A parcel carrier runs its own sorting halls, and its own fitters keep them going. It needs a brushless servo motor for belt and roller drives, 5,000 a year. All drives are horizontal and nothing hangs from them with the power off.

**Duty**
- 14 N m without pause at 2,000 rpm; 42 N m for starts; top speed 3,000 rpm.
- Still air at 40 °C, bolted to a metal plate about 300 mm square.
- Belt pull of 1,500 N at the middle of the shaft end, 300 N along the shaft either way. Bearings to be rated for 20,000 hours of this at 2,000 rpm.
- Parcels creep past the scanners, so cogging must stay under 0.3 N m peak to peak.
- Shaft angle known at switch-on, to 100,000 steps a turn.
- Dust, and hosing at the docks: IP65 with the cable plugged in.

**It must fit**
- A 110 H7 register 5 mm deep and four M8 threads on a 145 mm circle, screwed from the motor's side.
- Pulleys for a 24 x 50 mm shaft end with an 8 x 7 mm key and an M8 end thread.
- The halls' 400 V drives and their single cable with an M23 plug: three phases, earth, and one pair for both data and the 7 to 12 V feedback supply. The cable comes from the shaft's side.
- Room: 320 mm behind the mounting face, 145 mm wide, 120 mm above the shaft's axis.
- 20 kg at most, as one fitter lifts it.

**Upkeep**
- The position feedback must be changeable from behind with hand tools, the motor staying bolted on.
- Bearings and shaft seal must be sizes that any stockist has.
- An overheating winding must report itself through the same cable.

We machine, wind, impregnate, paint and assemble in house. Outside we can call on foundries, forges, press shops, extruders, moulders, gear cutters, sheet-metal, rubber and circuit-board firms.

---

## What the belt and the starts ask

Rated output is 14 N m x 209 rad/s = 2.9 kW. The belt pulls 25 mm in front of the mounting face. With bearings centred 29.5 and 229 mm behind it, the front one carries 1,500 x 254/199.5 = 1,910 N and the rear one 410 N. A start puts 42 N m through the key, rotor, stator and body joint.

## Direct drive, with strong magnets

A smaller motor with a 3:1 reducer would fit, but it must turn at 9,000 rpm at top speed, and it adds lash and gears for the fitters to look after. I drive the shaft directly.

The ends take 57 mm in front of the iron and 81 mm behind it, so 320 mm leaves room for a 182 mm stack at most. Ferrite magnets have about 0.3 of neodymium's remanence. Even at 182 mm they would give some 5 N m for the same current. Neodymium needs 150 mm, which makes the body 288 mm long.

The rotor has eight poles and is 72 mm across, in a 74 mm bore. The stator has twelve teeth, 11 mm wide. At 1.33 T a tooth carries 2.2 mWb. Each coil has 42 turns, and each phase is two parallel pairs, so 84 turns link 0.177 Wb after the skew. That gives 1.5 x 4 x 0.177 x √2 = 1.5 N m per ampere: just under 10 A rated and, with some saturation, about 29 A peak. At 3,000 rpm it generates about 270 V between lines, which a 400 V drive can master.

## Heat without a fan

A fan would draw in parcel dust and become another wearing part. Hot phase resistance is about 0.45 ohm, so the copper loses 3 x 9.6² x 0.45 = 124 W. I estimate 90 W in the iron and a winding near 118 °C. The heat must cross from stator to body, so the housing is shrunk onto the core. The 122 mm bore against a 122.2 mm ground rim gives 0.147 to 0.212 mm of interference. At 180 °C the bore grows 0.45 mm and drops over it.

The body's shallow grooves add skin, but I count on little cooling from slots 2 mm wide.

## Smooth creep

Twelve slots and eight poles cog every 15 degrees. Skewed slots would twist the liners and hinder winding. Instead, the rotor is three identical packs, each on its own keyway, stepped by 5 degrees. I expect 0.1 N m.

The 24 magnets are glued between nibs and wrapped in 0.5 mm of glass fibre. At 3,000 rpm a 33 g magnet pulls outward with only 109 N, so the band is chiefly a guard against a failed bond.

## A one-piece stator, wound through its slots

Separate teeth are easier to wind, but they leave twelve joints in a rim that must take the shrink fit. I keep whole rings of 0.5 mm electrical steel, 300 to a core, glued and ground outside. A 2.2 mm needle passes the 3 mm slot mouths. Aramid liners and moulded PBT end insulators go under the wire. PBT separators part neighbouring coils and close the mouths. A four-layer board with heavy copper joins the 24 coil ends, and varnish bonds the winding.

## Shaft and bearings

The front bearing locates the shaft, so the pulley keeps its place while heat growth goes rearward. It is a sealed 6306. With 300 N of thrust added to the 185 N preload, and half of the rotor's 5 kg, its equivalent load is about 2,030 N: (28,000/2,030)³ = 2,620 million turns, or 21,900 hours at 2,000 rpm. Some makers rate a 6306 at only 26,700 N, which gives 19,000. A 3 mm steel keeper clamps its outer ring. A collar on the shaft passes outward thrust to the inner ring; inward thrust is held by the press fit, which a circlip, good for about 10 kN, backs.

The rear 6204 floats against a wave washer, and an O-ring in its seat stops the outer ring from creeping.

The shaft is C45. Its highest bending stress is about 31 MPa, at the grinding relief at the rear of the front bearing's seat. Tripled for the notch it is 93 MPa, against a fatigue strength of some 250. At 42 N m the key sees 3,500 N on 3 x 28 mm, or 42 MPa; C45 this thick yields at about 300.

## A body in four pieces

A single die-cast tube would need draft: 1 degree over 206 mm is 3.6 mm, nearly the whole 4 mm wall. So the middle is a 6063-T6 extrusion, sawn and bored, between A380 castings. At 5,000 a year the dies are justified. They ask for draft, even walls and cored screw lobes; machining is kept to fits, joints, seats and holes. In iron the body would weigh about 5 kg more and break the 20 kg limit.

Each joint is a spigot with an O-ring squeezed by a fifth, and the body screws lie outside it. Four M5 screws hold each end casting to the tube. If they slipped, the front 3 mm dowel would carry 42 N m / 64 mm = 656 N, or 93 MPa.

Corner reliefs give a key room at the mounting bolts, whose washers sit on spot-faces 6 mm behind the mounting face.

## Feedback that comes out from behind

The encoder is a bought 17-bit optical unit. One M4 screw draws its hub onto a taper at the shaft's tail, and a spring-steel arm stops the body from turning. A rigid mount would load the encoder's bearings as the shaft grows and runs out. Slots in the arm give 10 degrees each way for aligning commutation.

The swivelling M23 receptacle points toward the shaft. Three 1.5 mm² leads run from it to a plug, which latches into the board's header where that stands through a window in the rear bearing wall. Their loop is long enough to draw the plug. Earth has its own lug. Three 145 °C thermistors, one per phase, report through the encoder's data pair.

## Building and mending it

The wound stator goes into the hot housing. The rotor is built with its front bearing and shield; the keeper screws lie outside the rotor's radius, so a key reaches them. This group slides into the stator. The rear housing follows, with connector and leads already fitted, then the power plug, encoder and cover. Shaft seal, key and labels come last.

To change an encoder, the fitter removes four M3 screws, levers off the cover at its two notches, pulls two plugs, and undoes two arm screws and the centre screw.

## Check against the brief

- **14 N m at 2,000 rpm, 40 °C:** to be tested; the winding temperature is an estimate.
- **42 N m and 3,000 rpm:** to be tested. The 30 A contacts leave only 1 A at peak; if starts draw more, the coils need more turns of thinner wire.
- **Bearing life:** not yet secured. The front bearing, which works the harder, reaches 21,900 hours against 20,000 if rated at 28,000 N, but misses with 19,000 at 26,700 N. Order and spares list must name the rating, once the preload's tolerance is counted. Grease life in a hot body may be shorter and is to be tested.
- **Cogging under 0.3 N m:** to be tested; 0.1 expected.
- **100,000 steps:** met, 131,072; the encoder is absolute, so the angle is known at switch-on.
- **IP65:** to be tested. The shaft has a single lip, and thread adhesive seals the connector's screws. The lip opens inward and a jet may lift it; if water passes, a seal with a second lip must replace it.
- **Room:** met; 288 of 320 mm behind the face, 130 of 145 wide, 105 of 120 above the axis.
- **20 kg:** about 17 by estimate, to be weighed.
- **Flange, shaft end, drive and cable:** met in sizes (110 mm pilot 3.5 high, four 9 mm holes on 145, shaft 24 x 50, key 8 x 7, M8), voltage (400) and contacts (three phases, earth, one pair). That the encoder's data suit the halls' drives is to be tested.
- **Encoder change from behind:** access is met: 43 mm of the room lie behind the opened body, for a unit 30.4 mm deep. The 1:10 taper will grip after its screw is out, so drawing it off is to be tried. The new encoder must then be aligned to the rotor with the drive's help, so hand tools alone don't finish the job. Before release the hub must still get a thread for a forcing screw, and hub and arm must each fit at one angle only, with encoders specially ordered zeroed to suit. The model still lacks that thread and both one-angle fits.
- **Stock bearings and seal:** met in size, with 6306, 6204 and DIN 3760 28 x 38 x 7.
- **Overheating report:** to be tested. The path is there, but only three of the twelve coils carry a sensor.

Two trade-offs remain. A burnt winding means a new stator and housing together, because they are varnished and shrunk. There is no holding brake, so this motor must not go on a lifting axis.

design.py (build123d, millimetres) builds the pieces and their assembly, and ends with product, the parts list, where each made piece names the folder of its shop programs. Its other words: bodies: what moves as one, the first standing still; joins: how the copies of a body hold; joints: a tree, each at 0 in the pose drawn; cables: drawn only; order: each copy with the way it comes from, and how far; show: about six seconds of the product at work; stands: false if it is held, hung or bolted down; mounted: what a wall, door or bench holds; in_place: wound, tied or threaded where it sits; carries: the load of its use; yearly: how many are made in a year; spec: the ratings, loads, sizes and flows of such a product; drives: what moves each axis; tools: tool points with their payload; tolerances: datums, sizes and fits that matter, by piece. Part 1 of 2:

FILE: design.py
"""Brushless servo motor: 130 mm flange, 12 coils, 8 poles, 14 N m at 2000 rpm, one M23 connector.

Pieces are drawn with z along the motor's axis, toward the shaft end, and y up.
Places along the axis (..._Z) are measured from the mounting face.
"""
from math import cos, radians, sin, tan

from build123d import *


# Frame
FRAME = 130
FLANGE_T, FLANGE_R = 11, 12
NOTCH, NOTCH_R, EDGE_R = 23, 12, 1.2  # corner reliefs that give a key room at the mounting bolts
SHIELD_L, HOUSING_L, REAR_L, COVER_L = 26, 206, 45, 11
HOUSING_Z = -SHIELD_L
REAR_Z = HOUSING_Z - HOUSING_L
COVER_Z = REAR_Z - REAR_L
GROOVE_W, GROOVE_DEPTH, GROOVE_PITCH, GROOVE_OUTER = 2, 1.2, 6, 38
SIDE_GROOVES, TOP_GROOVES = 6, 4  # each side of the middle; the underside is like the top
PILOT_D, PILOT_H = 110, 3.5  # 130 servo flange: pilot 110 h7, four M8 bolts on PCD 145
MOUNT_PCD, MOUNT_D = 145, 9
TIE_PCD, TIE_ANGLE = 134, 32  # M5 screws, in one lobe at each corner
LOBE_ANGLE = 90 - TIE_ANGLE  # the other lobe
TIE_THREAD, TIE_DRILL = 14, 18
DOWEL_D, DOWEL_L, DOWEL_R, DOWEL_ANGLE, DOWEL_IN = 3, 10, 64, 76.5, 6  # ISO 2338
DOWEL_FIT, DOWEL_PLAY, DOWEL_HOLE = 0.02, 0.03, 5
NAMEPLATE, NAMEPLATE_Z, WARNING, WARNING_Z, LABEL_T, LABEL_R = (31, 44), -127.5, (25, 25), -91, 0.2, 1

# Body joints: a spigot with a greased ISO 3601 O-ring 120 x 1.5 in a register
REGISTER_D, REGISTER_L = 122.4, 7
SPIGOT_D, SPIGOT_L, SPIGOT_BORE = REGISTER_D - 0.04, 6, 117
ORING_D, ORING_CORD, ORING_GROOVE, ORING_AT = 120, 1.5, 2, 3
PRY_W, PRY_H, PRY_DEPTH = 8, 1.5, 2.3  # two notches in the cover's joint face take a screwdriver
EXTRUDED_BORE = 120
LEAD = 0.5  # lead-in chamfers

# Die castings
STOCK, WALL, RIB = 0.5, 4, 3
DRAFT_OUT, DRAFT_IN = 1, 3
DISH_D, RIB_Z, POCKET_Z, FRONT_RIBS = 104, -2.5, -11, 8
HUB_D, HUB_Z, RECESS_D, RECESS_Z = 75, -1.3, 64, -8.5
FRONT_SINK_D, FRONT_SINK = 10.5, 5.5
INNER_HUB_D, INNER_RIBS, WEB_Z = 79, 6, -14
LOBE_CORE_D, SIDE_CORE, SIDE_CORE_R, SIDE_CORE_ANGLE = 8.5, (11, 4.4), 64.6, 21  # cores that thin the lobes
RIM_CORE_W, RIM_CORE_Z = 4.8, -3
BOLT_SEAT_Z, BOLT_SEAT_D, SEAT_RIM = -6, 16.5, 2.5  # pockets behind the flange, spot-faced for ISO 7089 M8 washers
CHAMBER_D, REAR_HUB_D, REAR_HUB_H, REAR_LIP_D, REAR_LIP_T, REAR_RIB_H = 119, 56, 11, 30, 3, 4
WINDOW_R, WINDOW_W, WINDOW_ARC = 49.5, 13, 56  # for the leads
REAR_SINK_D, REAR_SINK, COVER_SINK_D, COVER_SINK, COVER_WALL = 9.5, 6, 7, 5, 3
BOSS_D, BOSS_Z, EARTH_R, EARTH_ANGLE = 8.6, -246, 44, 135
LUG_T, EARTH_WASHER = 0.8, (4.3, 8, 0.5)
ARM_THREAD, EARTH_THREAD = (7, 9), (8.5, 10.5)  # tapped and drilled depths

# Shaft end: IEC 60072 24 x 50, DIN 6885 A key, DIN 332 D M8 centre
SHAFT_D, SHAFT_L = 24, 50
KEY_W, KEY_H, KEY_L, KEYWAY_DEPTH, KEY_Z = 8, 7, 36, 4, 26
END_THREAD, END_DRILL, END_SINK_D = 19, 25, 12.2

# Seal and bearings (bore, outside, width)
SEAL = (28, 38, 7)  # DIN 3760
FRONT_BEARING, FRONT_BEARING_Z = (30, 72, 19), -20
REAR_BEARING, REAR_BEARING_Z = (20, 47, 14), -222  # 6204
SEAL_Z = RECESS_Z - SEAL[2]
KEEPER_Z = FRONT_BEARING_Z - FRONT_BEARING[2]
KEEPER_NIP = 0.2  # the outer ring, up to 0.12 under its width, stands proud of its seat, so that the keeper clamps it
SEAT_MOUTH_Z = KEEPER_Z + KEEPER_NIP
WASHER_Z = REAR_BEARING_Z - REAR_BEARING[2]
WASHER, WASHER_H, WASHER_FREE = (39, 46, 0.7), 2.5, 4  # three waves, 125 N/mm: 185 N of preload, 160 N when hot
CREEP_GROOVE_D, CREEP_Z = 49.5, WASHER_Z + REAR_BEARING[2] / 2  # an O-ring lets the rear outer ring slide but not turn
JOURNAL_FIT, SEAT_PLAY = 0.01, 0.02  # k5 and H7; the fit carries the shaft's thrust, and the circlip backs it
JOURNAL_K5, FRONT_SEAT_H7 = (0.002, 0.011), (0, 0.03)  # ISO 286, over the bearings' own sizes
CLIP_GROOVE_D, CLIP_T, JOURNAL_Z = 28.6, 1.5, -16  # DIN 471 30 x 1.5
KEEPER_T, KEEPER_BORE, KEEPER_D, KEEPER_PCD, KEEPER_LUG = 3, 64, 84, 84, 16
KEEPER_THREAD, KEEPER_DRILL, KEEPER_ANGLES = 9, 12, (90, 210, 330)
BOSS_RELIEF_D, BOSS_RELIEF_R = 10, 30
COLLAR_D, NECK_D, STUB_D = 39, 26, 12
RELIEF_W, RELIEF_DEPTH = 2, 0.3

# Stator
STACK_Z, STACK_L, SHEET_T = -57, 150, 0.5
STACK_END_Z = STACK_Z - STACK_L
SHEETS = round(STACK_L / SHEET_T)
STATOR_D, STATOR_BORE = 122, 74
# The rim of the bonded core is ground, and the housing is shrunk on at 180 C, to its shoulder
SHRINK_FIT = 0.2
NOTCH_W, NOTCH_DEPTH = 4, 2  # behind one tooth, for the key of the stacking mandrel and of the shrinking fixture
TEETH, TOOTH_W, SHOE_X, YOKE_X, SLOT_MOUTH, SLOT_R = 12, 11, 39, 53, 3, 0.5
HALF_PITCH = 180 / TEETH
PEG_X, PEG_D = 56, 3
LINER_T, LINER_LIP, LINER_LAP = 0.25, 3.3, 3  # the liners stand out of the iron at both ends, and lap the end insulators
LINER_L = STACK_L + 2 * LINER_LAP
SEPARATOR_T, SEPARATOR_L, SEPARATOR_Y = 1, STACK_L + 22, 8.1  # its foot reaches under both shoes to this far from each tooth's middle
# The coils leave a lane as wide as the slot's mouth, for a winding needle 2.2 across
WIRE_D, ENAMEL, WIRE_PITCH, FIRST_TURN_X = 1, 0.035, 1.08, 39.8
LAYERS = [range(23, 0, -1), range(0, 22), range(23, 1, -1), range(7, 24)]  # 84 legs, as wound: half pitches out from the shoe
CROWN_R = 2
CROWN_H = LINER_LAP + CROWN_R
CROSSOVER = 1.5  # the outer layers pass this much higher over the start lead
COIL_H = CROWN_H + len(LAYERS) * WIRE_PITCH + CROSSOVER
CHEEK_H, CHEEK_T, CHEEK_W, PAD_H, PAD_T = 10.5, 1.6, 16.6, 4.5, 5.4
PIN_D, PIN_L, PIN_X, PIN_Y, PIN_FLOOR, PIN_FIT = 1.5, 15, 55.5, 7.55, 1, 0.01  # pins and pads keep 3 from earthed metal
# Where the wire's ends lie on their pins: across, and over the iron
START_LEAD, FINISH_LEAD = ((TOOTH_W + WIRE_PITCH) / 2 + LINER_T, 5.1), (-PIN_Y - WIRE_D, 6.5)
BOARD_D, BOARD_BORE, BOARD_T, BOARD_Z = 119, 76, 2, -220.3
PAD_HOLE, HEADER_HOLE = 1.8, 2.2
HEADER, HEADER_Y, HEADER_PITCH, HEADER_DEPTH, POWER_GRIP = (23, 9, 16), 49, 7.5, 11, 9  # it stands through the rear housing's window
SENSOR, SENSOR_X, SENSOR_ANGLES = (7, 4, 1.5), 47.5, (75, 105, 135)  # one on the end turns of each phase
SENSOR_HOLE, SENSOR_HOLE_R = 4, 53

# Rotor
ROTOR_D, BAND_T, CORE_D, CORE_BORE, CORE_FIT = 72, 0.5, 63, 36, 0.05
CORE_BORE_LIMITS = [-0.045, 0.025]  # the widest punched bore still grips the shaft
POLES, MAGNET_L, MAGNET_ARC, NIB_W, NIB_H = 8, 49.5, 38, 3.6, 1
# Three packs, each with its ring of magnets and a keyway of its own, are stepped by a third of the 15 degree cogging period
PACKS, SKEW = 3, 5
PACK_L, PACK_SHEETS = STACK_L / PACKS, SHEETS // PACKS
PACK_TURN = 3 * 360 / POLES - SKEW
LIGHTENING_PCD, LIGHTENING_D = 49, 7
TAB_W, TAB_DEPTH = 6, 2
RING_D, RING_T, RING_FIT = 69, 6, 0.09  # 0.05 of the fit is left at 120 C
RING_BORE = CORE_BORE + CORE_FIT - RING_FIT

# Encoder and torque arm
ARM_T, ARM_H, ARM_R, ARM_W, ARM_D, ARM_BORE, ARM_KNEE, ARM_TIP = 0.3, 5, 1.5, 24, 40, 18, 26, 41
ARM_SLOT_R, ARM_SLOT_ARC, ENCODER_PCD = 36, 20, 30
ENCODER_D, ENCODER_L, ENCODER_HUB_D, ENCODER_HUB_L = 48, 19, 14, 23
CENTRING_D, CENTRING_H = ARM_BORE - 0.3, 1.5  # the encoder's collar locates the arm
ENCODER_Z = BOSS_Z - ARM_H
TAPER_D, TAPER_L, TAPER_Z = 9.25, 10, -248  # 1:10
TAPER_END_D, TAIL_Z = TAPER_D - TAPER_L / 10, TAPER_Z - TAPER_L
TAIL_THREAD, TAIL_DRILL, TAIL_SINK_D = 11, 14, 5
SOCKET_X, SOCKET_Y, PLUG_GRIP = 5.5, 17, 0.05

# M23 x 1 angled receptacle
CONNECTOR_Z, CONNECTOR_RISE, CONNECTOR_REACH = -259, 27, 40.5
BASE_W, BASE_H, BASE_R, BASE_HOLES = 25.6, 6, 3, 19.8
ELBOW_W, BARREL_D, INSERT_D, INSERT_FROM, INSERT_L = 25, 23, 18, 14, 14
LID_SEAM_Z, SEAM_W, LID_LUG, LID_LUG_PITCH = -6, 0.5, (4, 4), 20
PORT_D, PAD_W, PAD_R, PAD_DEPTH = 16, 27, 3.5, 0.8  # the base is screwed down on bare metal
GASKET, GASKET_SEAT_D, GASKET_SEAT = (17, 22, 1), 22.5, 0.8  # the recess sets the squeeze at a fifth
PAD_Y = FRAME / 2 - PAD_DEPTH
FLUTE_D = 6.2  # down the elbow's back: swivelled over each corner in turn, it passes the screw and its driver
POWER_PINS = [(4.6, 0.8), (2, 4.2), (-4.6, 0.8), (-2, 4.2)]  # U, V, W, earth
SIGNAL_PINS = [(-1.3, -4.4), (1.3, -4.4), (-3.7, -2.9), (3.7, -2.9)]  # data pair, two spare
CRIMP_AT, COLLAR_AT = 11, 25

TAP_DRILL = {3: 2.5, 4: 3.3, 5: 4.2, 8: 6.8}
CLEARANCE = {3: 3.4, 4: 4.5, 5: 5.5}
ON_BASE = (Align.CENTER, Align.CENTER, Align.MIN)


def polar(r, angle):
    return r * cos(radians(angle)), r * sin(radians(angle))


TIES = [polar(TIE_PCD / 2, TIE_ANGLE + 90 * k) for k in range(4)]
LOBES = [polar(TIE_PCD / 2, LOBE_ANGLE + 90 * k) for k in range(4)]
MOUNTS = [polar(MOUNT_PCD / 2, 45 + 90 * k) for k in range(4)]
KEEPER_HOLES = [polar(KEEPER_PCD / 2, a) for a in KEEPER_ANGLES]
DOWEL = polar(DOWEL_R, DOWEL_ANGLE)
EARTH = polar(EARTH_R, EARTH_ANGLE)
ARM_FEET = [(ARM_SLOT_R, 0), (-ARM_SLOT_R, 0)]
ENCODER_HOLES = [(0, ENCODER_PCD / 2), (0, -ENCODER_PCD / 2)]
BOARD_POSTS = [polar(ENCODER_D / 2 - 3, a) for a in (30, 150, 225, 315)]
BASE_SCREWS = [(a * BASE_HOLES / 2, b * BASE_HOLES / 2) for a, b in ((1, 1), (-1, 1), (-1, -1), (1, -1))]
TOOTH_ANGLES = [HALF_PITCH * (2 * k + 1) for k in range(TEETH)]
HEADER_PINS = [(k * HEADER_PITCH, HEADER_Y) for k in (1, 0, -1)]  # U, V, W
SENSOR_WAY = polar(SENSOR_HOLE_R, SENSOR_ANGLES[1])
PACKS_AT = [(STACK_Z - k * PACK_L, -k * PACK_TURN) for k in range(PACKS)]  # front face, and turn about the axis


def half_section(*points):
    """The section (radius, z) of a round feature."""
    with BuildSketch(Plane.XZ) as s:
        Polygon(*points, align=None)
    return s.sketch


def disc(d, spots):
    with BuildSketch() as s:
        with Locations(*spots):
            Circle(d / 2)
    return s.sketch


def innermost(sketch):
    return sketch.vertices().group_by(lambda v: round(Vector(v).length))[0]


def drafted(sketch, z0, z1, angle, radius=0):
    """Bosses or cores that narrow from the sketch at z0 to z1, where their edge is rounded."""
    root, bodies = Plane((0, 0, z0), z_dir=(0, 0, z1 - z0)), []
    for face in sketch.faces():
        with BuildPart() as p:
            extrude(Pos(0, 0, z0) * face, abs(z1 - z0), dir=root.z_dir)
            draft(p.faces().filter_by(Plane.XY, reverse=True), root, angle)
            if radius:
                fillet(p.edges().group_by(Axis(root.origin, root.z_dir))[-1], radius)
        bodies.append(p.part)
    return bodies


def forward(spots, z):
    return [Pos(x, y, z) for x, y in spots]


def rearward(spots, z):
    return [Pos(x, y, z) * Rot(180, 0, 0) for x, y in spots]


def drilled(d, depth):
    """A blind hole down from z = 0, with the drill's point."""
    with BuildPart() as p:
        revolve(half_section((0, 0), (d / 2, 0), (d / 2, -depth), (0, -depth - d / 2 * tan(radians(20)))), Axis.Z)
    return p.part


def tapped(d, thread, depth):
    with BuildPart() as p:
        add(drilled(TAP_DRILL[d], depth))
        extrude(disc(d, [(0, 0)]), -thread)
    return p.part


def reamed(d, depth):
    with BuildPart() as p:
        add(drilled(round(d) - 0.1, depth + 0.5))
        extrude(disc(d, [(0, 0)]), -depth)
    return p.part


def frame_outline():
    with BuildSketch() as s:
        Rectangle(FRAME, FRAME)
        with GridLocations(FRAME, FRAME, 2, 2):
            RectangleRounded(2 * NOTCH, 2 * NOTCH, NOTCH_R, mode=Mode.SUBTRACT)
        fillet([v for v in s.vertices() if max(abs(v.X), abs(v.Y)) > FRAME / 2 - 0.1], EDGE_R)
    return s.sketch


def side_cores():
    """Slots that thin the wall on the way into each lobe."""
    with BuildSketch() as s:
        for side in (1, -1):
            with PolarLocations(SIDE_CORE_R, 4, side * SIDE_CORE_ANGLE):
                SlotOverall(*SIDE_CORE, rotation=90 - 7 * side)
    return s.sketch


def cast_spigot(z, way):
    r = SPIGOT_D / 2 + STOCK
    return half_section((SPIGOT_BORE / 2, z), (r + 0.2, z), (r - 0.1, z + way * SPIGOT_L), (SPIGOT_BORE / 2 + 0.3, z + way * SPIGOT_L))


def joint_cut(z, way):
    """What the lathe takes from a joint face at z, and from the spigot that points along way."""
    r, near, far = SPIGOT_D / 2, ORING_AT - ORING_GROOVE / 2, ORING_AT + ORING_GROOVE / 2
    points = [(FRAME, 0), (r, 0), (r, near), (ORING_D / 2, near), (ORING_D / 2, far), (r, far),
              (r, SPIGOT_L - LEAD), (r - LEAD, SPIGOT_L), (FRAME, SPIGOT_L)]
    return half_section(*[(a, z + way * b) for a, b in points])


def front_shield_casting():
    with BuildSketch() as flange:
        RectangleRounded(FRAME, FRAME, FLANGE_R)
    with BuildSketch() as front_pockets:
        Circle(DISH_D / 2 - 0.4)
        Circle(HUB_D / 2, mode=Mode.SUBTRACT)
        with PolarLocations(HUB_D / 2, FRONT_RIBS):
            Rectangle(HUB_D / 2, RIB, mode=Mode.SUBTRACT)
        fillet(front_pockets.vertices(), 2)
    with BuildSketch() as hub:
        Circle(INNER_HUB_D / 2)
        with PolarLocations(KEEPER_PCD / 2, 3, 90):
            Circle(BOSS_D / 2)
        fillet([v for v in hub.vertices() if Vector(v).length < KEEPER_PCD / 2 and abs(v.Y) > 1], 1.6)
    with BuildSketch() as inner_pockets:
        Circle(SPIGOT_BORE / 2 - 1.5)
        Circle(INNER_HUB_D / 2 + 0.2, mode=Mode.SUBTRACT)
        with PolarLocations(KEEPER_PCD / 2, INNER_RIBS, 90):
            Rectangle(40, RIB + 0.4, mode=Mode.SUBTRACT)
        with PolarLocations(KEEPER_PCD / 2, 3, 90):
            Circle(BOSS_D / 2 + 0.2, mode=Mode.SUBTRACT)
        fillet(inner_pockets.vertices(), 1.8)
    with BuildSketch() as rim_cores:
        with PolarLocations(0, INNER_RIBS):
            SlotArc(Edge.make_circle(SPIGOT_BORE / 2 - 0.1 - RIM_CORE_W / 2, start_angle=-26.2, end_angle=26.2), RIM_CORE_W)
    with BuildSketch() as bolt_seats:
        with GridLocations(FRAME, FRAME, 2, 2):
            RectangleRounded(2 * NOTCH, 2 * NOTCH, NOTCH_R)
        RectangleRounded(FRAME - 2 * SEAT_RIM, FRAME - 2 * SEAT_RIM, FLANGE_R - SEAT_RIM, mode=Mode.INTERSECT)
        fillet([v for v in bolt_seats.vertices() if abs(abs(v.X) - abs(v.Y)) > NOTCH - SEAT_RIM - 1], 3)
    joint, hub_end = HOUSING_Z - STOCK, SEAT_MOUTH_Z - STOCK
    seal, seat = SEAL[1] / 2, FRONT_BEARING[1] / 2
    with BuildPart() as p:
        add(drafted(flange.sketch, STOCK, -FLANGE_T, DRAFT_OUT))
        add(drafted(frame_outline(), STOCK, joint, DRAFT_OUT))
        add(drafted(disc(PILOT_D + 2 * STOCK, [(0, 0)]), STOCK, PILOT_H, DRAFT_IN))
        revolve(cast_spigot(HOUSING_Z, -1), Axis.Z)
        add(drafted(hub.sketch, joint, hub_end, 1.5))
        # Dish, hub, seal seat, room for the circlip and bearing seat
        revolve(half_section(
            (0, PILOT_H), (DISH_D / 2, PILOT_H), (DISH_D / 2 - 0.4, RIB_Z), (HUB_D / 2, RIB_Z), (HUB_D / 2 - 0.3, HUB_Z),
            (RECESS_D / 2 - 0.3, HUB_Z), (RECESS_D / 2 - 0.7, RECESS_Z + STOCK), (seal - 0.3, RECESS_Z + STOCK),
            (seal - 0.7, SEAL_Z + STOCK), (seal - 2.3, SEAL_Z + STOCK), (seal - 2.5, SEAL_Z - 2), (seal + 3.5, SEAL_Z - 2),
            (seal + 4, RECESS_Z - WALL), (KEEPER_BORE / 2 - 0.5, RECESS_Z - WALL), (KEEPER_BORE / 2, FRONT_BEARING_Z - STOCK),
            (seat - 0.9, FRONT_BEARING_Z - STOCK), (seat - 0.25, hub_end), (0, hub_end)), Axis.Z, mode=Mode.SUBTRACT)
        add(drafted(front_pockets.sketch, RIB_Z, POCKET_Z, DRAFT_IN, 1.2), mode=Mode.SUBTRACT)
        add(drafted(inner_pockets.sketch, joint, WEB_Z, 2.4, 0.8), mode=Mode.SUBTRACT)
        add(drafted(rim_cores.sketch, joint, RIM_CORE_Z, 1.2, 0.8), mode=Mode.SUBTRACT)
        add(drafted(bolt_seats.sketch, -FLANGE_T, BOLT_SEAT_Z - STOCK, 5, 0.5), mode=Mode.SUBTRACT)
        # Reliefs in the bearing's shoulder thin the wall at the keeper's bosses
        reliefs = disc(BOSS_RELIEF_D, [polar(BOSS_RELIEF_R, a) for a in KEEPER_ANGLES])
        add(drafted(reliefs, FRONT_BEARING_Z - STOCK, RECESS_Z - WALL - STOCK, DRAFT_IN, 1), mode=Mode.SUBTRACT)
        # Cored holes
        add(drafted(disc(LOBE_CORE_D, LOBES), joint, 1 - WALL, 2, 1.5), mode=Mode.SUBTRACT)
        add(drafted(side_cores(), joint, -7, 1.8, 1), mode=Mode.SUBTRACT)
        add(drafted(disc(MOUNT_D - 0.5, MOUNTS), BOLT_SEAT_Z - STOCK, STOCK, 2), mode=Mode.SUBTRACT)
        add(drafted(disc(FRONT_SINK_D - 0.6, TIES), STOCK, STOCK - FRONT_SINK, 4), mode=Mode.SUBTRACT)
        add(drafted(disc(LOBE_CORE_D, TIES), joint, STOCK - FRONT_SINK, 3.9), mode=Mode.SUBTRACT)
    return p.part


def make_front_shield():
    pilot, recess, seal, seat = PILOT_D / 2 - 0.01, RECESS_D / 2, SEAL[1] / 2, (FRONT_BEARING[1] + SEAT_PLAY) / 2
    with BuildPart() as p:
        add(front_shield_casting())
        revolve(joint_cut(HOUSING_Z, -1), Axis.Z, mode=Mode.SUBTRACT)
        # Bearing seat and keeper face
        revolve(half_section((0, FRONT_BEARING_Z), (seat, FRONT_BEARING_Z), (seat, SEAT_MOUTH_Z + LEAD), (seat + LEAD, SEAT_MOUTH_Z),
                             (50, SEAT_MOUTH_Z), (50, KEEPER_Z - 1), (0, KEEPER_Z - 1)), Axis.Z, mode=Mode.SUBTRACT)
        # Mounting face and pilot
        revolve(half_section((FRAME, 0), (pilot, 0), (pilot, PILOT_H - LEAD), (pilot - LEAD, PILOT_H), (FRAME, PILOT_H)),
                Axis.Z, mode=Mode.SUBTRACT)
        # Recess and seal seat
        revolve(half_section((0, HUB_Z), (recess + LEAD, HUB_Z), (recess, HUB_Z - LEAD), (recess, RECESS_Z), (seal + LEAD, RECESS_Z),
                             (seal, RECESS_Z - 1), (seal, SEAL_Z), (0, SEAL_Z)), Axis.Z, mode=Mode.SUBTRACT)
        with Locations(*MOUNTS):
            Hole(MOUNT_D / 2, FLANGE_T)
        extrude(Pos(0, 0, BOLT_SEAT_Z) * disc(BOLT_SEAT_D, MOUNTS), -FLANGE_T, mode=Mode.SUBTRACT)
        with Locations(*TIES):
            Hole(FRONT_SINK_D / 2, FRONT_SINK)
        with Locations(*rearward(KEEPER_HOLES, SEAT_MOUTH_Z)):
            add(tapped(4, KEEPER_THREAD, KEEPER_DRILL), mode=Mode.SUBTRACT)
        with Locations(*rearward([DOWEL], HOUSING_Z)):
            add(reamed(DOWEL_D + DOWEL_PLAY, DOWEL_HOLE), mode=Mode.SUBTRACT)
    return p.part


def housing_profile():
    with BuildSketch() as s:
        add(frame_outline())
        for start, count in ((0, SIDE_GROOVES), (90, TOP_GROOVES)):
            with PolarLocations(FRAME / 2, 2, start):
                with Locations(*[(0, side * (GROOVE_OUTER - k * GROOVE_PITCH)) for k in range(count) for side in (1, -1)]):
                    RectangleRounded(2 * GROOVE_DEPTH, GROOVE_W, 0.5, mode=Mode.SUBTRACT)
        Circle(EXTRUDED_BORE / 2, mode=Mode.SUBTRACT)
    return s.sketch


def register_cut(z, way):
    """A register that opens at z and runs in along way, with a lead-in for the O-ring."""
    r = REGISTER_D / 2
    return half_section((0, z), (r + 0.4, z), (r, z + way), (r, z + way * REGISTER_L), (0, z + way * REGISTER_L))


def make_housing():
    with BuildPart() as p:
        extrude(housing_profile(), -HOUSING_L)
        revolve(register_cut(0, -1), Axis.Z, mode=Mode.SUBTRACT)
        revolve(register_cut(-HOUSING_L, 1), Axis.Z, mode=Mode.SUBTRACT)
        # Stator seat, up to its shoulder
        mouth, shoulder = REGISTER_L - HOUSING_L, STACK_Z - HOUSING_Z
        revolve(half_section((0, mouth), (REGISTER_D / 2, mouth), (STATOR_D / 2, mouth + 1), (STATOR_D / 2, shoulder), (0, shoulder)),
                Axis.Z, mode=Mode.SUBTRACT)
        with Locations(*forward(TIES, 0), *rearward(TIES, -HOUSING_L)):
            add(tapped(5, TIE_THREAD, TIE_DRILL), mode=Mode.SUBTRACT)
        with Locations(*forward([DOWEL], 0), *rearward([DOWEL], -HOUSING_L)):
            add(reamed(DOWEL_D - DOWEL_FIT, DOWEL_IN), mode=Mode.SUBTRACT)
    return p.part


def rear_housing_casting():
    end, seat, floor, boss = -REAR_L - STOCK, REAR_BEARING[1] / 2, WASHER_Z - WASHER_H - REAR_Z, BOSS_Z - REAR_Z - STOCK
    rib_top = -WALL - REAR_RIB_H
    bosses = disc(BOSS_D, [*ARM_FEET, EARTH])
    with BuildSketch() as pockets:
        Circle(CHAMBER_D / 2)
        Circle(REAR_HUB_D / 2, mode=Mode.SUBTRACT)
        with PolarLocations(40, 7, 135, 315):
            Rectangle(50, RIB, mode=Mode.SUBTRACT)
        SlotCenterToCenter(2 * ARM_SLOT_R, BOSS_D + 0.4, mode=Mode.SUBTRACT)
        add(disc(BOSS_D + 0.4, [EARTH]), mode=Mode.SUBTRACT)
        fillet(pockets.vertices(), 2)
    with BuildSketch() as window:
        SlotArc(Edge.make_circle(WINDOW_R, start_angle=90 - WINDOW_ARC / 2, end_angle=90 + WINDOW_ARC / 2), WINDOW_W)
    with BuildPart() as p:
        add(drafted(frame_outline(), STOCK, end, 0.75))
        revolve(cast_spigot(0, 1), Axis.Z)
        add(drafted(disc(REAR_HUB_D, [(0, 0)]), STOCK, REAR_HUB_H, 2, 1))
        # Encoder chamber and bearing seat
        revolve(half_section(
            (0, end), (REGISTER_D / 2 - STOCK, end), (CHAMBER_D / 2, rib_top), (REAR_HUB_D / 2, rib_top),
            (REAR_HUB_D / 2 - 1, floor - REAR_LIP_T), (REAR_LIP_D / 2 + 0.3, floor - REAR_LIP_T), (REAR_LIP_D / 2, floor + STOCK),
            (seat - 0.9, floor + STOCK), (seat - 0.25, REAR_HUB_H), (0, REAR_HUB_H)), Axis.Z, mode=Mode.SUBTRACT)
        add(drafted(pockets.sketch, rib_top, -WALL + STOCK, 5, 1.2), mode=Mode.SUBTRACT)
        add(drafted(bosses, rib_top, boss, 2))
        add(drafted(window.sketch, -WALL, STOCK, 5), mode=Mode.SUBTRACT)
        # Cored holes
        add(drafted(disc(LOBE_CORE_D, LOBES), STOCK, 7 - REAR_L, 1.6, 1), mode=Mode.SUBTRACT)
        for mouth, tip in ((STOCK, 3 - REAR_L / 2), (end, -3 - REAR_L / 2)):
            add(drafted(side_cores(), mouth, tip, 1.8, 1), mode=Mode.SUBTRACT)
        add(drafted(disc(CLEARANCE[5] + 2.2, TIES), STOCK, end + REAR_SINK, 1.55), mode=Mode.SUBTRACT)
        add(drafted(disc(REAR_SINK_D - 0.6, TIES), end, end + REAR_SINK, 4), mode=Mode.SUBTRACT)
    return p.part


def make_rear_housing():
    seat, floor, boss = (REAR_BEARING[1] + SEAT_PLAY) / 2, WASHER_Z - WASHER_H - REAR_Z, BOSS_Z - REAR_Z
    pad = Plane((0, PAD_Y, CONNECTOR_Z - REAR_Z), x_dir=(1, 0, 0), z_dir=(0, 1, 0))
    with BuildPart() as p:
        add(rear_housing_casting())
        revolve(joint_cut(0, 1), Axis.Z, mode=Mode.SUBTRACT)
        revolve(half_section((0, floor), (seat, floor), (seat, REAR_HUB_H - LEAD), (seat + LEAD, REAR_HUB_H), (0, REAR_HUB_H)),
                Axis.Z, mode=Mode.SUBTRACT)
        with Locations((0, 0, CREEP_Z - REAR_Z)):
            Cylinder(CREEP_GROOVE_D / 2, ORING_GROOVE, mode=Mode.SUBTRACT)
        split(bisect_by=Plane.XY.offset(-REAR_L), keep=Keep.TOP)
        revolve(register_cut(-REAR_L, 1), Axis.Z, mode=Mode.SUBTRACT)
        with Locations(*rearward(TIES, -REAR_L)):
            Hole(REAR_SINK_D / 2, REAR_SINK)
        with Locations(*rearward(LOBES, -REAR_L)):
            Hole(3 / 2, 8)
        extrude(Pos(0, 0, boss) * disc(BOSS_D + 1, [*ARM_FEET, EARTH]), -STOCK, mode=Mode.SUBTRACT)
        with Locations(*rearward(ARM_FEET, boss)):
            add(tapped(3, *ARM_THREAD), mode=Mode.SUBTRACT)
        with Locations(*rearward([EARTH], boss)):
            add(tapped(4, *EARTH_THREAD), mode=Mode.SUBTRACT)
        with Locations(DOWEL):
            add(reamed(DOWEL_D + DOWEL_PLAY, DOWEL_HOLE), mode=Mode.SUBTRACT)
        # Pad, gasket recess, port and screw holes for the connector
        with BuildSketch(pad):
            RectangleRounded(PAD_W, PAD_W, PAD_R)
        extrude(amount=2, mode=Mode.SUBTRACT)
        with BuildSketch(pad):
            Circle(GASKET_SEAT_D / 2)
        extrude(amount=-GASKET_SEAT, mode=Mode.SUBTRACT)
        with BuildSketch(pad):
            Circle(PORT_D / 2)
            with Locations(*BASE_SCREWS):
                Circle(3 / 2)
        extrude(amount=-8, mode=Mode.SUBTRACT)
    return p.part


def pry_notches():
    with BuildSketch() as s:
        with PolarLocations(FRAME / 2, 2, 90):
            RectangleRounded(2 * PRY_DEPTH, PRY_W + 0.4, 1)
    return drafted(s.sketch, STOCK, -PRY_H, 5)


def rear_cover_casting():
    with BuildPart() as p:
        add(drafted(frame_outline(), STOCK, -COVER_L, 1.5, 0.8))
        revolve(cast_spigot(0, 1), Axis.Z)
        add(drafted(disc(SPIGOT_BORE - 0.4, [(0, 0)]), STOCK, COVER_WALL - COVER_L, DRAFT_IN, 2), mode=Mode.SUBTRACT)
        add(drafted(disc(LOBE_CORE_D, TIES), STOCK, COVER_WALL - COVER_L, 3.5, 1.5), mode=Mode.SUBTRACT)
        add(drafted(side_cores(), STOCK, COVER_WALL - COVER_L, 3.5, 1), mode=Mode.SUBTRACT)
        add(drafted(disc(COVER_SINK_D, LOBES), -COVER_L, COVER_SINK - COVER_L, 4.5), mode=Mode.SUBTRACT)
        add(drafted(disc(CLEARANCE[3] + 0.9, LOBES), STOCK, COVER_SINK - COVER_L, 3.8), mode=Mode.SUBTRACT)
        add(pry_notches(), mode=Mode.SUBTRACT)
    return p.part


def make_rear_cover():
    with BuildPart() as p:
        add(rear_cover_casting())
        revolve(joint_cut(0, 1), Axis.Z, mode=Mode.SUBTRACT)
    return p.part


# Steps of the shaft from each end to the collar: diameter, z where it starts, lead-in (radial, axial)
FRONT_STEPS = [(SHAFT_D, SHAFT_L, (1, 1)), (SEAL[0], 0, (0.6, 1.2)),
               (FRONT_BEARING[0] + JOURNAL_FIT, JOURNAL_Z, (0.3, 0.5)), (COLLAR_D, KEEPER_Z, (0.3, 0.3))]
REAR_STEPS = [(TAPER_D, TAIL_Z, (TAPER_L / 20, TAPER_L)), (STUB_D, TAPER_Z + 2, (LEAD, LEAD)),
              (REAR_BEARING[0] + JOURNAL_FIT, WASHER_Z - 1, (LEAD, 1)), (NECK_D, REAR_BEARING_Z, (0.3, 0.3)),
              (CORE_BORE + CORE_FIT, STACK_END_Z - RING_T - 2, (LEAD, 1.5)), (COLLAR_D, STACK_Z + RING_T, (0.3, 0.3))]
# Grooves: root diameter, rear flank, width
SHAFT_GROOVES = [(CLIP_GROOVE_D, FRONT_BEARING_Z, CLIP_T + 0.1),
                 (FRONT_BEARING[0] - 2 * RELIEF_DEPTH, KEEPER_Z, RELIEF_W),
                 (CORE_BORE - 2 * RELIEF_DEPTH, STACK_Z + RING_T - RELIEF_W, RELIEF_W),
                 (REAR_BEARING[0] - 2 * RELIEF_DEPTH, REAR_BEARING_Z - RELIEF_W, RELIEF_W)]


def stepped(steps, way):
    """The outline (radius, z) of shaft steps that rise along way."""
    points = []
    for d, z, (radial, axial) in steps:
        points += [(points[-1][0] if points else 0, z), (d / 2 - radial, z), (d / 2, z + way * axial)]
    return points


def make_shaft():
    with BuildPart() as p:
        revolve(half_section(*stepped(FRONT_STEPS, -1), *stepped(REAR_STEPS, 1)[::-1]), Axis.Z)
        for d, z, width in SHAFT_GROOVES:
            revolve(half_section((d / 2, z), (d / 2 + 1, z), (d / 2 + 1, z + width), (d / 2, z + width)), Axis.Z, mode=Mode.SUBTRACT)
        with BuildSketch(Plane.ZX.offset(SHAFT_D / 2 - KEYWAY_DEPTH)):
            with Locations((KEY_Z, 0)):
                SlotOverall(KEY_L, KEY_W)
        extrude(amount=KEY_H, mode=Mode.SUBTRACT)
        # A keyway for the tabs of each pack, open to the rear, so that they are guided before the seat grips
        for z, turn in PACKS_AT:
            with BuildSketch(Plane.ZX.rotated((0, 0, turn)) * Pos(0, 0, CORE_BORE / 2 - TAB_DEPTH)):
                SlotCenterPoint(((z + REAR_BEARING_Z) / 2, 0), (z, 0), TAB_W)
            extrude(amount=2 * TAB_DEPTH, mode=Mode.SUBTRACT)
        with Locations((0, 0, SHAFT_L)):
            add(tapped(8, END_THREAD, END_DRILL), mode=Mode.SUBTRACT)
            CounterSinkHole(TAP_DRILL[8] / 2, END_SINK_D / 2, END_THREAD, 60)
        with Locations(*rearward([(0, 0)], TAIL_Z)):
            add(tapped(4, TAIL_THREAD, TAIL_DRILL), mode=Mode.SUBTRACT)
            CounterSinkHole(TAP_DRILL[4] / 2, TAIL_SINK_D / 2, TAIL_THREAD, 60)
    return p.part


def slot_y(x, gap):
    """How far from the tooth's middle a point at x lies if it keeps gap from the middle of the slot."""
    return x * tan(radians(HALF_PITCH)) - gap / cos(radians(HALF_PITCH))


def slot_corners():
    """Corners (x, y, radius) of the slot that follows the tooth on +x."""
    mouth = STATOR_BORE / 2 - 2
    half = [(mouth, slot_y(mouth, SLOT_MOUTH / 2), 0), (SHOE_X, slot_y(SHOE_X, SLOT_MOUTH / 2), 0.3),
            (SHOE_X, TOOTH_W / 2, SLOT_R), (YOKE_X, TOOTH_W / 2, SLOT_R)]
    c, s = polar(1, 2 * HALF_PITCH)
    return [*half, (YOKE_X, slot_y(YOKE_X, 0), SLOT_R), *[(x * c + y * s, x * s - y * c, r) for x, y, r in half[::-1]]]


def stator_slot():
    with BuildSketch() as s:
        with BuildLine():
            FilletPolyline(*[c[:2] for c in slot_corners()], radius=[c[2] for c in slot_corners()], close=True)
        make_face()
    return s.sketch


def stator_notch():
    with BuildSketch() as s:
        with Locations((-STATOR_D / 2, 0)):
            RectangleRounded(2 * NOTCH_DEPTH, NOTCH_W, 0.5)
    return s.sketch


def make_stator_lamination():
    slot, notch = stator_slot(), stator_notch()
    with BuildPart() as p:
        with BuildSketch():
            Circle((STATOR_D + SHRINK_FIT) / 2)
            Circle(STATOR_BORE / 2, mode=Mode.SUBTRACT)
            with PolarLocations(0, TEETH):
                add(slot, mode=Mode.SUBTRACT)
            with PolarLocations(PEG_X, TEETH):
                Circle(PEG_D / 2, mode=Mode.SUBTRACT)
            add(notch, mode=Mode.SUBTRACT)
        extrude(amount=SHEET_T)
    return p.part


def liner_corners():
    """The liner's middle line: under the shoe, along the tooth, and along the yoke to the middle of the slot."""
    half = LINER_T / 2
    return [(SHOE_X + half, TOOTH_W / 2 + LINER_LIP), (SHOE_X + half, TOOTH_W / 2 + half), (YOKE_X - half, TOOTH_W / 2 + half),
            (YOKE_X - half, slot_y(YOKE_X - half, 0.05))]


def make_slot_liner():
    with BuildPart() as p:
        with BuildSketch():
            with BuildLine():
                FilletPolyline(*liner_corners(), radius=SLOT_R - LINER_T / 2)
            trace(line_width=LINER_T)
        extrude(amount=LINER_L / 2, both=True)
    return p.part


def separator_section():
    """A web in the middle of the slot, along x, with a foot that lies on the liners' lips and closes the mouth."""
    under, half = SHOE_X + LINER_T, SEPARATOR_T / 2
    over, bottom = under + SEPARATOR_T, YOKE_X - LINER_T
    side = [(under, slot_y(under, 0)), (under, SEPARATOR_Y), (over, SEPARATOR_Y), (over, slot_y(over, half)), (bottom, slot_y(bottom, half))]
    side = [Vector(corner).rotate(Axis.Z, -HALF_PITCH) for corner in side]
    with BuildSketch() as s:
        Polygon(*[(v.X, v.Y) for v in side], *[(v.X, -v.Y) for v in side[:0:-1]], align=None)
        fillet(s.vertices(), 0.25)
    return s.sketch


def make_phase_separator():
    with BuildPart() as p:
        extrude(separator_section(), SEPARATOR_L / 2, both=True)
    return p.part


def make_end_insulator():
    """Sits on the end of a tooth, inside the ends of its liners: a crown for the wire between two cheeks, and a pad for two pins."""
    with BuildSketch() as inner_cheek:
        with Locations((SHOE_X - CHEEK_T / 2, 0)):
            RectangleRounded(CHEEK_T, CHEEK_W, 0.5)
    with BuildSketch() as outer_cheek:
        with Locations((YOKE_X + CHEEK_T / 2 + 0.2, 0)):
            RectangleRounded(CHEEK_T, 9, 0.5)
    with BuildSketch() as pad:
        with Locations((YOKE_X + PAD_T / 2, 0)):
            RectangleRounded(PAD_T, 2 * PIN_Y + 5, 1)
    with BuildSketch() as hollow:
        with Locations(((SHOE_X + YOKE_X) / 2, 0)):
            RectangleRounded(YOKE_X - SHOE_X - 2, TOOTH_W - 4.4, 1)
    with BuildSketch(Plane.YZ.offset(SHOE_X - 0.5)) as crown:
        Rectangle(TOOTH_W, LINER_LAP, align=(Align.CENTER, Align.MIN))
        with Locations((0, LINER_LAP)):
            SlotOverall(TOOTH_W, 2 * CROWN_R)
    with BuildPart() as p:
        extrude(crown.sketch, YOKE_X - SHOE_X + 1)
        add(drafted(inner_cheek.sketch, 0, CHEEK_H, 0.75))
        add(drafted(pad.sketch, 0, PAD_H, 1))
        add(drafted(outer_cheek.sketch, PAD_H, CHEEK_H, 0.75))
        add(drafted(disc(PEG_D - 0.1, [(PEG_X, 0)]), 0, -2.5, 1, 0.5))
        add(drafted(hollow.sketch, 0, CROWN_H - 1.8, 3, 0.6), mode=Mode.SUBTRACT)
        with Locations((PIN_X, PIN_Y, PAD_H), (PIN_X, -PIN_Y, PAD_H)):
            Hole((PIN_D - PIN_FIT) / 2, PAD_H - PIN_FLOOR)
    return p.part


def coil_bends():
    """The wire's bends from the start pin to the finish pin: corner, radius, and advance along the tooth. The tooth's middle is z = 0."""
    radii = [CROWN_R + (k + 0.5) * WIRE_PITCH for k in range(len(LAYERS))]
    places = [(FIRST_TURN_X + n * WIRE_PITCH / 2, r) for layer, r in zip(LAYERS, radii) for n in layer]
    legs = [(x, (-1) ** k * (TOOTH_W / 2 + LINER_T - CROWN_R + r), r) for k, (x, r) in enumerate(places)]
    bends = []
    for k, ((x0, y0, r0), (x1, y1, r1)) in enumerate(zip(legs, legs[1:])):
        crosses = x1 - x0 > WIRE_PITCH  # over the end turns, to the last layer
        r, advance = (r1, 0) if crosses else (r0, x1 - x0)
        z = (-1) ** k * (LINER_L / 2 + r + (CROSSOVER if k % 2 and r > radii[0] else 0))
        bends += [(Vector(x0 + advance / 2, y0, z), 2 * WIRE_D if crosses else r, advance), (Vector(x1, y1, z), r, 0)]

    def tail(leg, y, height):
        return [(Vector(*leg[:2], -STACK_L / 2 - height), 1.5 * WIRE_D, 0), (Vector(PIN_X + 1.5, y, -STACK_L / 2 - height), 0, 0)]

    return [*tail(legs[0], *START_LEAD)[::-1], *bends, *tail(legs[-1], *FINISH_LEAD)]


def coil_runs(bends):
    """The straight runs from corner to corner."""
    return [b[0] - a[0] - Vector((a[2] + b[2]) / 2, 0, 0) for a, b in zip(bends, bends[1:])]


def make_coil():
    bends, corners = coil_bends(), []
    runs = [run.normalized() for run in coil_runs(bends)]
    for (point, r, advance), before, after in zip(bends[1:], runs, runs[1:]):
        half = Vector(advance / 2, 0, 0)
        eased = [(point - half - before * (r + 0.5), r), (point, r), (point + half + after * (r + 0.5), r)]
        corners += eased if advance else [(point, r)]
    with BuildPart() as p:
        with BuildLine() as wire:
            end = bends[0][0]
            for (point, r), (following, *_) in zip(corners, [*corners[1:], bends[-1]]):
                heading, onward = (point - end).normalized(), (following - point).normalized()
                setback = r * tan(radians(heading.get_angle(onward) / 2))
                straight = Line(end, point - heading * setback)
                end = point + onward * setback
                TangentArc(straight @ 1, end, tangent=heading)
            Line(end, bends[-1][0])
        with BuildSketch(Plane(bends[0][0], z_dir=runs[0])):
            Circle(WIRE_D / 2 + ENAMEL)
        sweep(path=wire.wire())
    return p.part


def make_connection_ring():
    with BuildPart() as p:
        with BuildSketch():
            Circle(BOARD_D / 2)
            Circle(BOARD_BORE / 2, mode=Mode.SUBTRACT)
            with PolarLocations(PIN_X, TEETH, HALF_PITCH):
                with Locations((0, PIN_Y), (0, -PIN_Y)):
                    Circle(PAD_HOLE / 2, mode=Mode.SUBTRACT)
            with Locations(*HEADER_PINS):
                Circle(HEADER_HOLE / 2, mode=Mode.SUBTRACT)
            with Locations(SENSOR_WAY):
                Circle(SENSOR_HOLE / 2, mode=Mode.SUBTRACT)
        extrude(amount=BOARD_T)
    return p.part


def make_rotor_lamination():
    with BuildPart() as p:
        with BuildSketch() as s:
            Circle(CORE_D / 2)
            with PolarLocations(CORE_D / 2, POLES, 180 / POLES):
                RectangleRounded(2 * NIB_H, NIB_W, 0.3)
            Circle(CORE_BORE / 2, mode=Mode.SUBTRACT)
            with Locations((0, CORE_BORE / 2)):
                RectangleRounded(TAB_W - 0.1, 2 * TAB_DEPTH - 0.6, 0.3)
            with PolarLocations(LIGHTENING_PCD / 2, POLES):
                Circle(LIGHTENING_D / 2, mode=Mode.SUBTRACT)
        extrude(amount=SHEET_T)
    return p.part


def make_balance_ring():
    with BuildPart() as p:
        Cylinder(RING_D / 2, RING_T, align=ON_BASE)
        Hole(RING_BORE / 2)
        chamfer(p.edges().filter_by(GeomType.CIRCLE), LEAD)
    return p.part


def make_keeper_plate():
    with BuildPart() as p:
        with BuildSketch() as s:
            Circle(KEEPER_D / 2)
            with Locations(*KEEPER_HOLES):
                Circle(KEEPER_LUG / 2)
            fillet([v for v in innermost(s) if abs(v.Y) > 1], 6)
            Circle(KEEPER_BORE / 2, mode=Mode.SUBTRACT)
            with Locations(*KEEPER_HOLES):
                Circle(CLEARANCE[4] / 2, mode=Mode.SUBTRACT)
        extrude(amount=KEEPER_T)
    return p.part


def arm_outline(stretch=0):
    """The torque arm seen along the axis; stretch lengthens each wing to give the flat blank."""
    with BuildSketch() as s:
        Circle(ARM_D / 2)
        RectangleRounded(2 * (ARM_TIP + stretch), ARM_W, 3)
        fillet(innermost(s), 2)
        Circle(ARM_BORE / 2, mode=Mode.SUBTRACT)
        with Locations(*ENCODER_HOLES):
            Circle(CLEARANCE[3] / 2, mode=Mode.SUBTRACT)
        with PolarLocations(stretch, 2):
            SlotArc(Edge.make_circle(ARM_SLOT_R, start_angle=-ARM_SLOT_ARC / 2, end_angle=ARM_SLOT_ARC / 2), CLEARANCE[3], mode=Mode.SUBTRACT)
    return s.sketch


def make_torque_arm():
    low, high = ARM_T / 2, ARM_H - ARM_T / 2
    with BuildPart() as p:
        with BuildSketch(Plane.XZ):
            with BuildLine():
                FilletPolyline((-ARM_TIP, high), (-ARM_KNEE, high), (-ARM_KNEE, low), (ARM_KNEE, low), (ARM_KNEE, high), (ARM_TIP, high),
                               radius=ARM_R + ARM_T / 2)
            trace(line_width=ARM_T)
        extrude(amount=ARM_D, both=True)
        extrude(arm_outline(), ARM_H, mode=Mode.INTERSECT)
    return p.part


def make_connector_gasket():
    return ring(*GASKET)


def label(size):
    with BuildPart() as p:
        with BuildSketch():
            RectangleRounded(*size, LABEL_R)
        extrude(amount=LABEL_T)
    return p.part


def make_nameplate():
    return label(NAMEPLATE)


def make_warning_label():
    return label(WARNING)


# Bought parts

def ring(bore, outside, width, edge=0):
    with BuildPart() as p:
        Cylinder(outside / 2, width, align=ON_BASE)
        Hole(bore / 2)
        if edge:
            chamfer(p.edges().filter_by(GeomType.CIRCLE), edge)
    return p.part


def ball_row(bore, outside, width, play=0):
    with BuildSketch(Plane.XZ) as s:
        with Locations(((bore + outside) / 4, width / 2)):
            Circle(0.15 * (outside - bore) + play)
    return s.sketch


def make_inner_ring(bore, outside, width):
    with BuildPart() as p:
        add(ring(bore, bore + 0.32 * (outside - bore), width, 0.3))
        revolve(ball_row(bore, outside, width, 0.02), Axis.Z, mode=Mode.SUBTRACT)
    return p.part


def make_outer_ring(bore, outside, width):
    """With its row of balls, and its seals, which lie below the ring's faces."""
    inside, rim = bore / 2 + 0.16 * (outside - bore) + 0.02, outside / 2 - 0.13 * (outside - bore)
    with BuildPart() as p:
        add(ring(2 * rim, outside, width, 0.3))
        revolve(half_section((inside, 0.3), (rim, 0.3), (rim, width - 0.3), (inside, width - 0.3)), Axis.Z)
        revolve(ball_row(bore, outside, width), Axis.Z)
    return p.part


def make_circlip():
    with BuildPart() as p:
        with BuildSketch():
            with Locations((0, -0.7)):
                Circle(CLIP_GROOVE_D / 2 + 2.8)
            with Locations((3.4, 16.3), (-3.4, 16.3)):
                Circle(2.5)
                Circle(1, mode=Mode.SUBTRACT)
            Circle(CLIP_GROOVE_D / 2, mode=Mode.SUBTRACT)
            with Locations((0, 16)):
                Rectangle(2.2, 8, mode=Mode.SUBTRACT)
        extrude(amount=CLIP_T)
    return p.part


def make_wave_washer():
    bore, outside, t = WASHER
    swing = (WASHER_H + 0.2 - t) / 2
    rims = [Edge.make_spline([Vector(*polar(r, a), (WASHER_H - t) / 2 + swing * cos(radians(3 * a))) for a in range(0, 360, 15)], periodic=True)
            for r in (bore / 2, outside / 2)]
    with BuildPart() as p:
        add(Solid.extrude(Face.make_surface_from_curves(*rims), (0, 0, t)))
    return p.part


def make_lip_seal():
    lip, rim, width = SEAL[0] / 2 - 0.15, SEAL[1] / 2 + 0.04, SEAL[2]
    with BuildPart() as p:
        revolve(half_section((rim - 0.4, 0), (rim, 0.8), (rim, width), (lip + 0.9, width), (lip + 0.9, 4.5), (lip, 2.4), (lip, 2),
                             (lip + 0.8, 1), (lip + 2.3, 1), (lip + 2.3, width - 1.6), (rim - 1.4, width - 1.6), (rim - 1.4, 0)), Axis.Z)
    return p.part


def make_o_ring(bore):
    with BuildPart() as p:
        Torus((bore + ORING_CORD) / 2, ORING_CORD / 2)
    return p.part


def make_magnet():
    inner, outer = CORE_D / 2 + 0.05, ROTOR_D / 2 - BAND_T
    with BuildPart() as p:
        revolve(Rot(0, 0, -MAGNET_ARC / 2) * half_section((inner, 0), (outer, 0), (outer, MAGNET_L), (inner, MAGNET_L)), Axis.Z, MAGNET_ARC)
    return p.part


def make_key():
    with BuildPart() as p:
        with BuildSketch(Plane.ZX):
            SlotOverall(KEY_L, KEY_W + 0.02)
        extrude(amount=KEY_H)
        chamfer(p.edges().filter_by(Plane.ZX), 0.3)
    return p.part


def make_pin(d, length):
    with BuildPart() as p:
        Cylinder(d / 2, length, align=ON_BASE)
        chamfer(p.edges().filter_by(GeomType.CIRCLE), 0.3)
    return p.part


def make_thermistor():
    with BuildPart() as p:
        Box(*SENSOR, align=ON_BASE)
        fillet(p.edges().filter_by(Axis.X), 0.4)
    return p.part

def make_cap_screw(d, length):
    head, key = {3: (5.5, 2.5), 4: (7, 3), 5: (8.5, 4)}[d]
    with BuildPart() as p:
        revolve(half_section((0, -length), (0.38 * d, -length), (d / 2, 0.12 * d - length), (d / 2, 0), (head / 2, 0),
                             (head / 2, 0.9 * d), (head / 2 - 0.08 * d, d), (0, d)), Axis.Z)
        with BuildSketch(Plane.XY.offset(d)):
            RegularPolygon(key / 2, 6, major_radius=False)
        extrude(amount=-0.55 * d, mode=Mode.SUBTRACT)
    return p.part


def make_button_screw(length):
    """ISO 7380 M4."""
    with BuildPart() as p:
        with BuildSketch(Plane.XZ):
            with BuildLine():
                Polyline((1.6, 2.2), (0, 2.2), (0, -length), (1.5, -length), (2, 0.5 - length), (2, 0), (3.8, 0), (3.8, 0.4))
                RadiusArc((3.8, 0.4), (1.6, 2.2), -4.4)
            make_face()
        revolve(axis=Axis.Z)
        with BuildSketch(Plane.XY.offset(2.2)):
            RegularPolygon(2.5 / 2, 6, major_radius=False)
        extrude(amount=-1.6, mode=Mode.SUBTRACT)
    return p.part


def make_encoder_body():
    """Its front face, which carries the torque arm, is z = 0."""
    bore, collar = ENCODER_HUB_D / 2 + 0.03, CENTRING_D / 2
    with BuildPart() as p:
        revolve(half_section((bore, CENTRING_H), (collar - LEAD, CENTRING_H), (collar, CENTRING_H - LEAD), (collar, 0),
                             (ENCODER_D / 2 - 1, 0), (ENCODER_D / 2, -1), (ENCODER_D / 2, -9),
                             (ENCODER_D / 2 - 0.5, -9), (ENCODER_D / 2 - 0.5, -ENCODER_L), (bore, -ENCODER_L)), Axis.Z)
        with Locations(*ENCODER_HOLES):
            Hole(3 / 2, 7)
        with Locations(*rearward(BOARD_POSTS, -ENCODER_L)):
            Cylinder(1, 1.6, align=ON_BASE)
        with Locations(*rearward(BOARD_POSTS, -ENCODER_L - 1.6)):
            Cylinder(1.8, 1.2, align=ON_BASE)
    return p.part


def make_encoder_hub():
    front, r = TAPER_Z - ENCODER_Z, ENCODER_HUB_D / 2
    with BuildPart() as p:
        revolve(half_section((TAPER_D / 2, front), (r, front), (r, -ENCODER_HUB_L), (CLEARANCE[4] / 2, -ENCODER_HUB_L),
                             (CLEARANCE[4] / 2, front - TAPER_L - 1), (TAPER_END_D / 2 - 0.05, front - TAPER_L - 1)), Axis.Z)
    return p.part


def make_encoder_board():
    """The unit's ring-shaped board, with its chips and two keyed sockets. Its underside is z = 0, its parts face the rear."""
    with BuildPart() as p:
        with Locations((0, 0, -1.6)):
            add(ring(ENCODER_HUB_D + 4, ENCODER_D - 1, 1.6))
        with Locations(*BOARD_POSTS):
            Hole(1)
        with Locations((0, -15.5, -2.2)):
            Box(9, 9, 1.2)
        with Locations((15, -2, -2.3), (-15, -2, -2.3)):
            Box(4, 10, 1.4)
        with Locations((SOCKET_X, SOCKET_Y, -4), (-SOCKET_X, SOCKET_Y, -4)):
            Box(7, 7, 4.8)
            add(make_plug(0), mode=Mode.SUBTRACT)
    return p.part


def make_plug(grip=PLUG_GRIP):
    with BuildPart() as p:
        with Locations((0, 1.5, 0)):
            Box(5.4 + grip, 7, 3)
        with Locations((0, 1.5, -1.7)):
            Box(1.2, 7, 0.4)
    return p.part


def power_nose(grip=0):
    """The outline of the power plug's nose, with a key off its middle."""
    with BuildSketch() as s:
        Rectangle(HEADER[0] - 2.4 + grip, HEADER[1] - 3.6)
        with Locations((HEADER_PITCH / 2, 2 - HEADER[1] / 2)):
            Rectangle(1.5, 2)
    return s.sketch


def make_power_header():
    """It stands on z = 0, with its three tails below."""
    with BuildPart() as p:
        with BuildSketch():
            RectangleRounded(*HEADER[:2], 1)
        extrude(amount=HEADER[2])
        extrude(Pos(0, 0, HEADER[2]) * power_nose(), -HEADER_DEPTH, mode=Mode.SUBTRACT)
        extrude(disc(HEADER_HOLE - 0.3, [(x, 0) for x, _ in HEADER_PINS]), -BOARD_T - 0.6)
    return p.part


def make_power_plug():
    """Its grip stands on the header's mouth, z = 0."""
    with BuildPart() as p:
        with BuildSketch():
            RectangleRounded(*HEADER[:2], 1)
        extrude(amount=POWER_GRIP)
        extrude(power_nose(PLUG_GRIP), 0.5 - HEADER_DEPTH)
        chamfer(p.edges().group_by(Axis.Z)[0], 0.3)
    return p.part


def make_earth_lug():
    with BuildPart() as p:
        with BuildSketch():
            Circle(4)
            with Locations((7, 0)):
                Rectangle(10, 3)
            Circle(4.3 / 2, mode=Mode.SUBTRACT)
        extrude(amount=LUG_T)
        with BuildSketch(Plane.YZ.offset(7)):
            with Locations((0, 2.1)):
                Circle(2)
                Circle(1.2, mode=Mode.SUBTRACT)
        extrude(amount=5)
    return p.part


def make_connector_base():
    """The receptacle's flange, on y = 0; the elbow swivels in it."""
    with BuildPart() as p:
        with BuildSketch(Plane.ZX):
            RectangleRounded(BASE_W, BASE_W, BASE_R)
        extrude(amount=BASE_H)
        chamfer(p.edges().group_by(Axis.Y)[-1], 0.6)
        with BuildSketch(Plane.ZX.offset(2.5)):
            with PolarLocations(Vector(BASE_SCREWS[0]).length + 2, 4, 45):
                SlotCenterToCenter(4, 6)
        extrude(amount=BASE_H, mode=Mode.SUBTRACT)
        with BuildSketch(Plane.ZX):
            Circle(PORT_D / 2)
            with Locations(*BASE_SCREWS):
                Circle(3.2 / 2)
        extrude(amount=BASE_H, mode=Mode.SUBTRACT)
        with BuildSketch(Plane.ZX.offset(1)):
            Circle(9.5)
        extrude(amount=BASE_H, mode=Mode.SUBTRACT)
    return p.part


def make_connector_elbow():
    r, top, collar, barrel = ELBOW_W / 2, CONNECTOR_RISE + 13.8, COLLAR_AT, BARREL_D / 2
    upright = Rot(-90, 0, 0)
    with BuildPart() as p:
        # Head: square at the lid, round at the collar
        for z, height, corner in ((-r, 27.6, 4), (2, 28, 5), (16, 27, 11), (collar - 4, ELBOW_W + 0.4, 12.4)):
            with BuildSketch(Plane.XY.offset(z)):
                with Locations((0, CONNECTOR_RISE)):
                    RectangleRounded(ELBOW_W + 0.4, height, corner)
        loft()
        with BuildSketch(Plane.ZX):
            with Locations((20 - r + 0.2, 0)):
                RectangleRounded(40, ELBOW_W + 1, 10)
        extrude(amount=top + 5, mode=Mode.INTERSECT)
        # Upright barrel and swivel neck
        revolve(upright * half_section((0, 1), (9.5, 1), (9.5, BASE_H), (10.8, BASE_H), (10.8, 8.5), (12, 10), (r - 0.3, 12),
                                       (r - 0.3, CONNECTOR_RISE), (0, CONNECTOR_RISE)), Axis.Y)
        # Collar, seal groove, M23 thread and nose
        with Locations((0, CONNECTOR_RISE)):
            add(revolve(half_section(
                (0, 15), (12.4, 15), (12.4, collar - 2.5), (13, collar - 2), (13, collar - 0.4), (12.6, collar), (10.5, collar), (10.5, collar + 2),
                (barrel, collar + 2), (barrel, CONNECTOR_REACH - 4), (10.7, CONNECTOR_REACH - 3.3), (10.7, CONNECTOR_REACH - 0.4),
                (10.3, CONNECTOR_REACH), (0, CONNECTOR_REACH)), Axis.Z, mode=Mode.PRIVATE))
            Cylinder(INSERT_D / 2, CONNECTOR_REACH, align=ON_BASE, mode=Mode.SUBTRACT)
        with BuildSketch(Plane.ZX):
            Circle(PORT_D / 2)
        extrude(amount=CONNECTOR_RISE + 10, mode=Mode.SUBTRACT)
        with BuildSketch(Plane.ZX.offset(BASE_H)):
            with Locations((-Vector(BASE_SCREWS[0]).length, 0)):
                Circle(FLUTE_D / 2)
        extrude(amount=top, mode=Mode.SUBTRACT)
        # The lid's seam across the top, and its two crimped lugs
        with Locations((0, top, LID_SEAM_Z)):
            Box(ELBOW_W + 2, 1, SEAM_W, mode=Mode.SUBTRACT)
        with BuildSketch(Plane.ZX.offset(top - 3)):
            with GridLocations(0, LID_LUG_PITCH, 1, 2):
                with Locations((LID_SEAM_Z, 0)):
                    RectangleRounded(*LID_LUG, 0.8)
        extrude(amount=3.4)
        # Curved seam of the lid on each cheek, and the die's parting line
        for side in (1, -1):
            with BuildSketch(Plane.YZ.offset(side * (r + 0.5))):
                with Locations((CONNECTOR_RISE - 7, -7)):
                    SlotArc(Edge.make_circle(13, start_angle=15, end_angle=75), 1)
                with Locations((CONNECTOR_RISE - 2, 12)):
                    SlotOverall(11, SEAM_W, rotation=90)
            extrude(amount=0.8, both=True, mode=Mode.SUBTRACT)
    return p.part


def make_connector_seal():
    with BuildPart() as p:
        Torus(11.3, 0.8)
    return p.part


def make_connector_insert():
    with BuildPart() as p:
        Cylinder(INSERT_D / 2, INSERT_L, align=ON_BASE)
        with Locations(*POWER_PINS):
            Hole(1)
        with Locations(*SIGNAL_PINS):
            Hole(0.5)
    return p.part


MOTOR = Location(Plane((0, 0, FRAME / 2), x_dir=(0, 1, 0), z_dir=(1, 0, 0)))
FLIP = Rot(180, 0, 0)
TEETH_AT = [MOTOR * Rot(0, 0, a) * Pos(0, 0, STACK_Z - STACK_L / 2) for a in TOOTH_ANGLES]
SENSOR_Z = STACK_END_Z - COIL_H
HEADER_AT = MOTOR * Pos(0, HEADER_Y, BOARD_Z - BOARD_T) * FLIP
CONNECTOR_AT = MOTOR * Pos(0, PAD_Y, CONNECTOR_Z)
BARREL_AT = CONNECTOR_AT * Pos(0, CONNECTOR_RISE, 0)
MAGNETS_AT = [(z, turn + 360 / POLES * k) for z, turn in PACKS_AT for k in range(POLES)]
LUG_ANGLE = 20
PLUG_Z = ENCODER_Z - ENCODER_L - 4


def at(z):
    return MOTOR * Pos(0, 0, z)


def on_top(z, x=0, lift=0):
    return MOTOR * Pos(x, FRAME / 2 + lift, z) * Rot(-90, 0, 0)
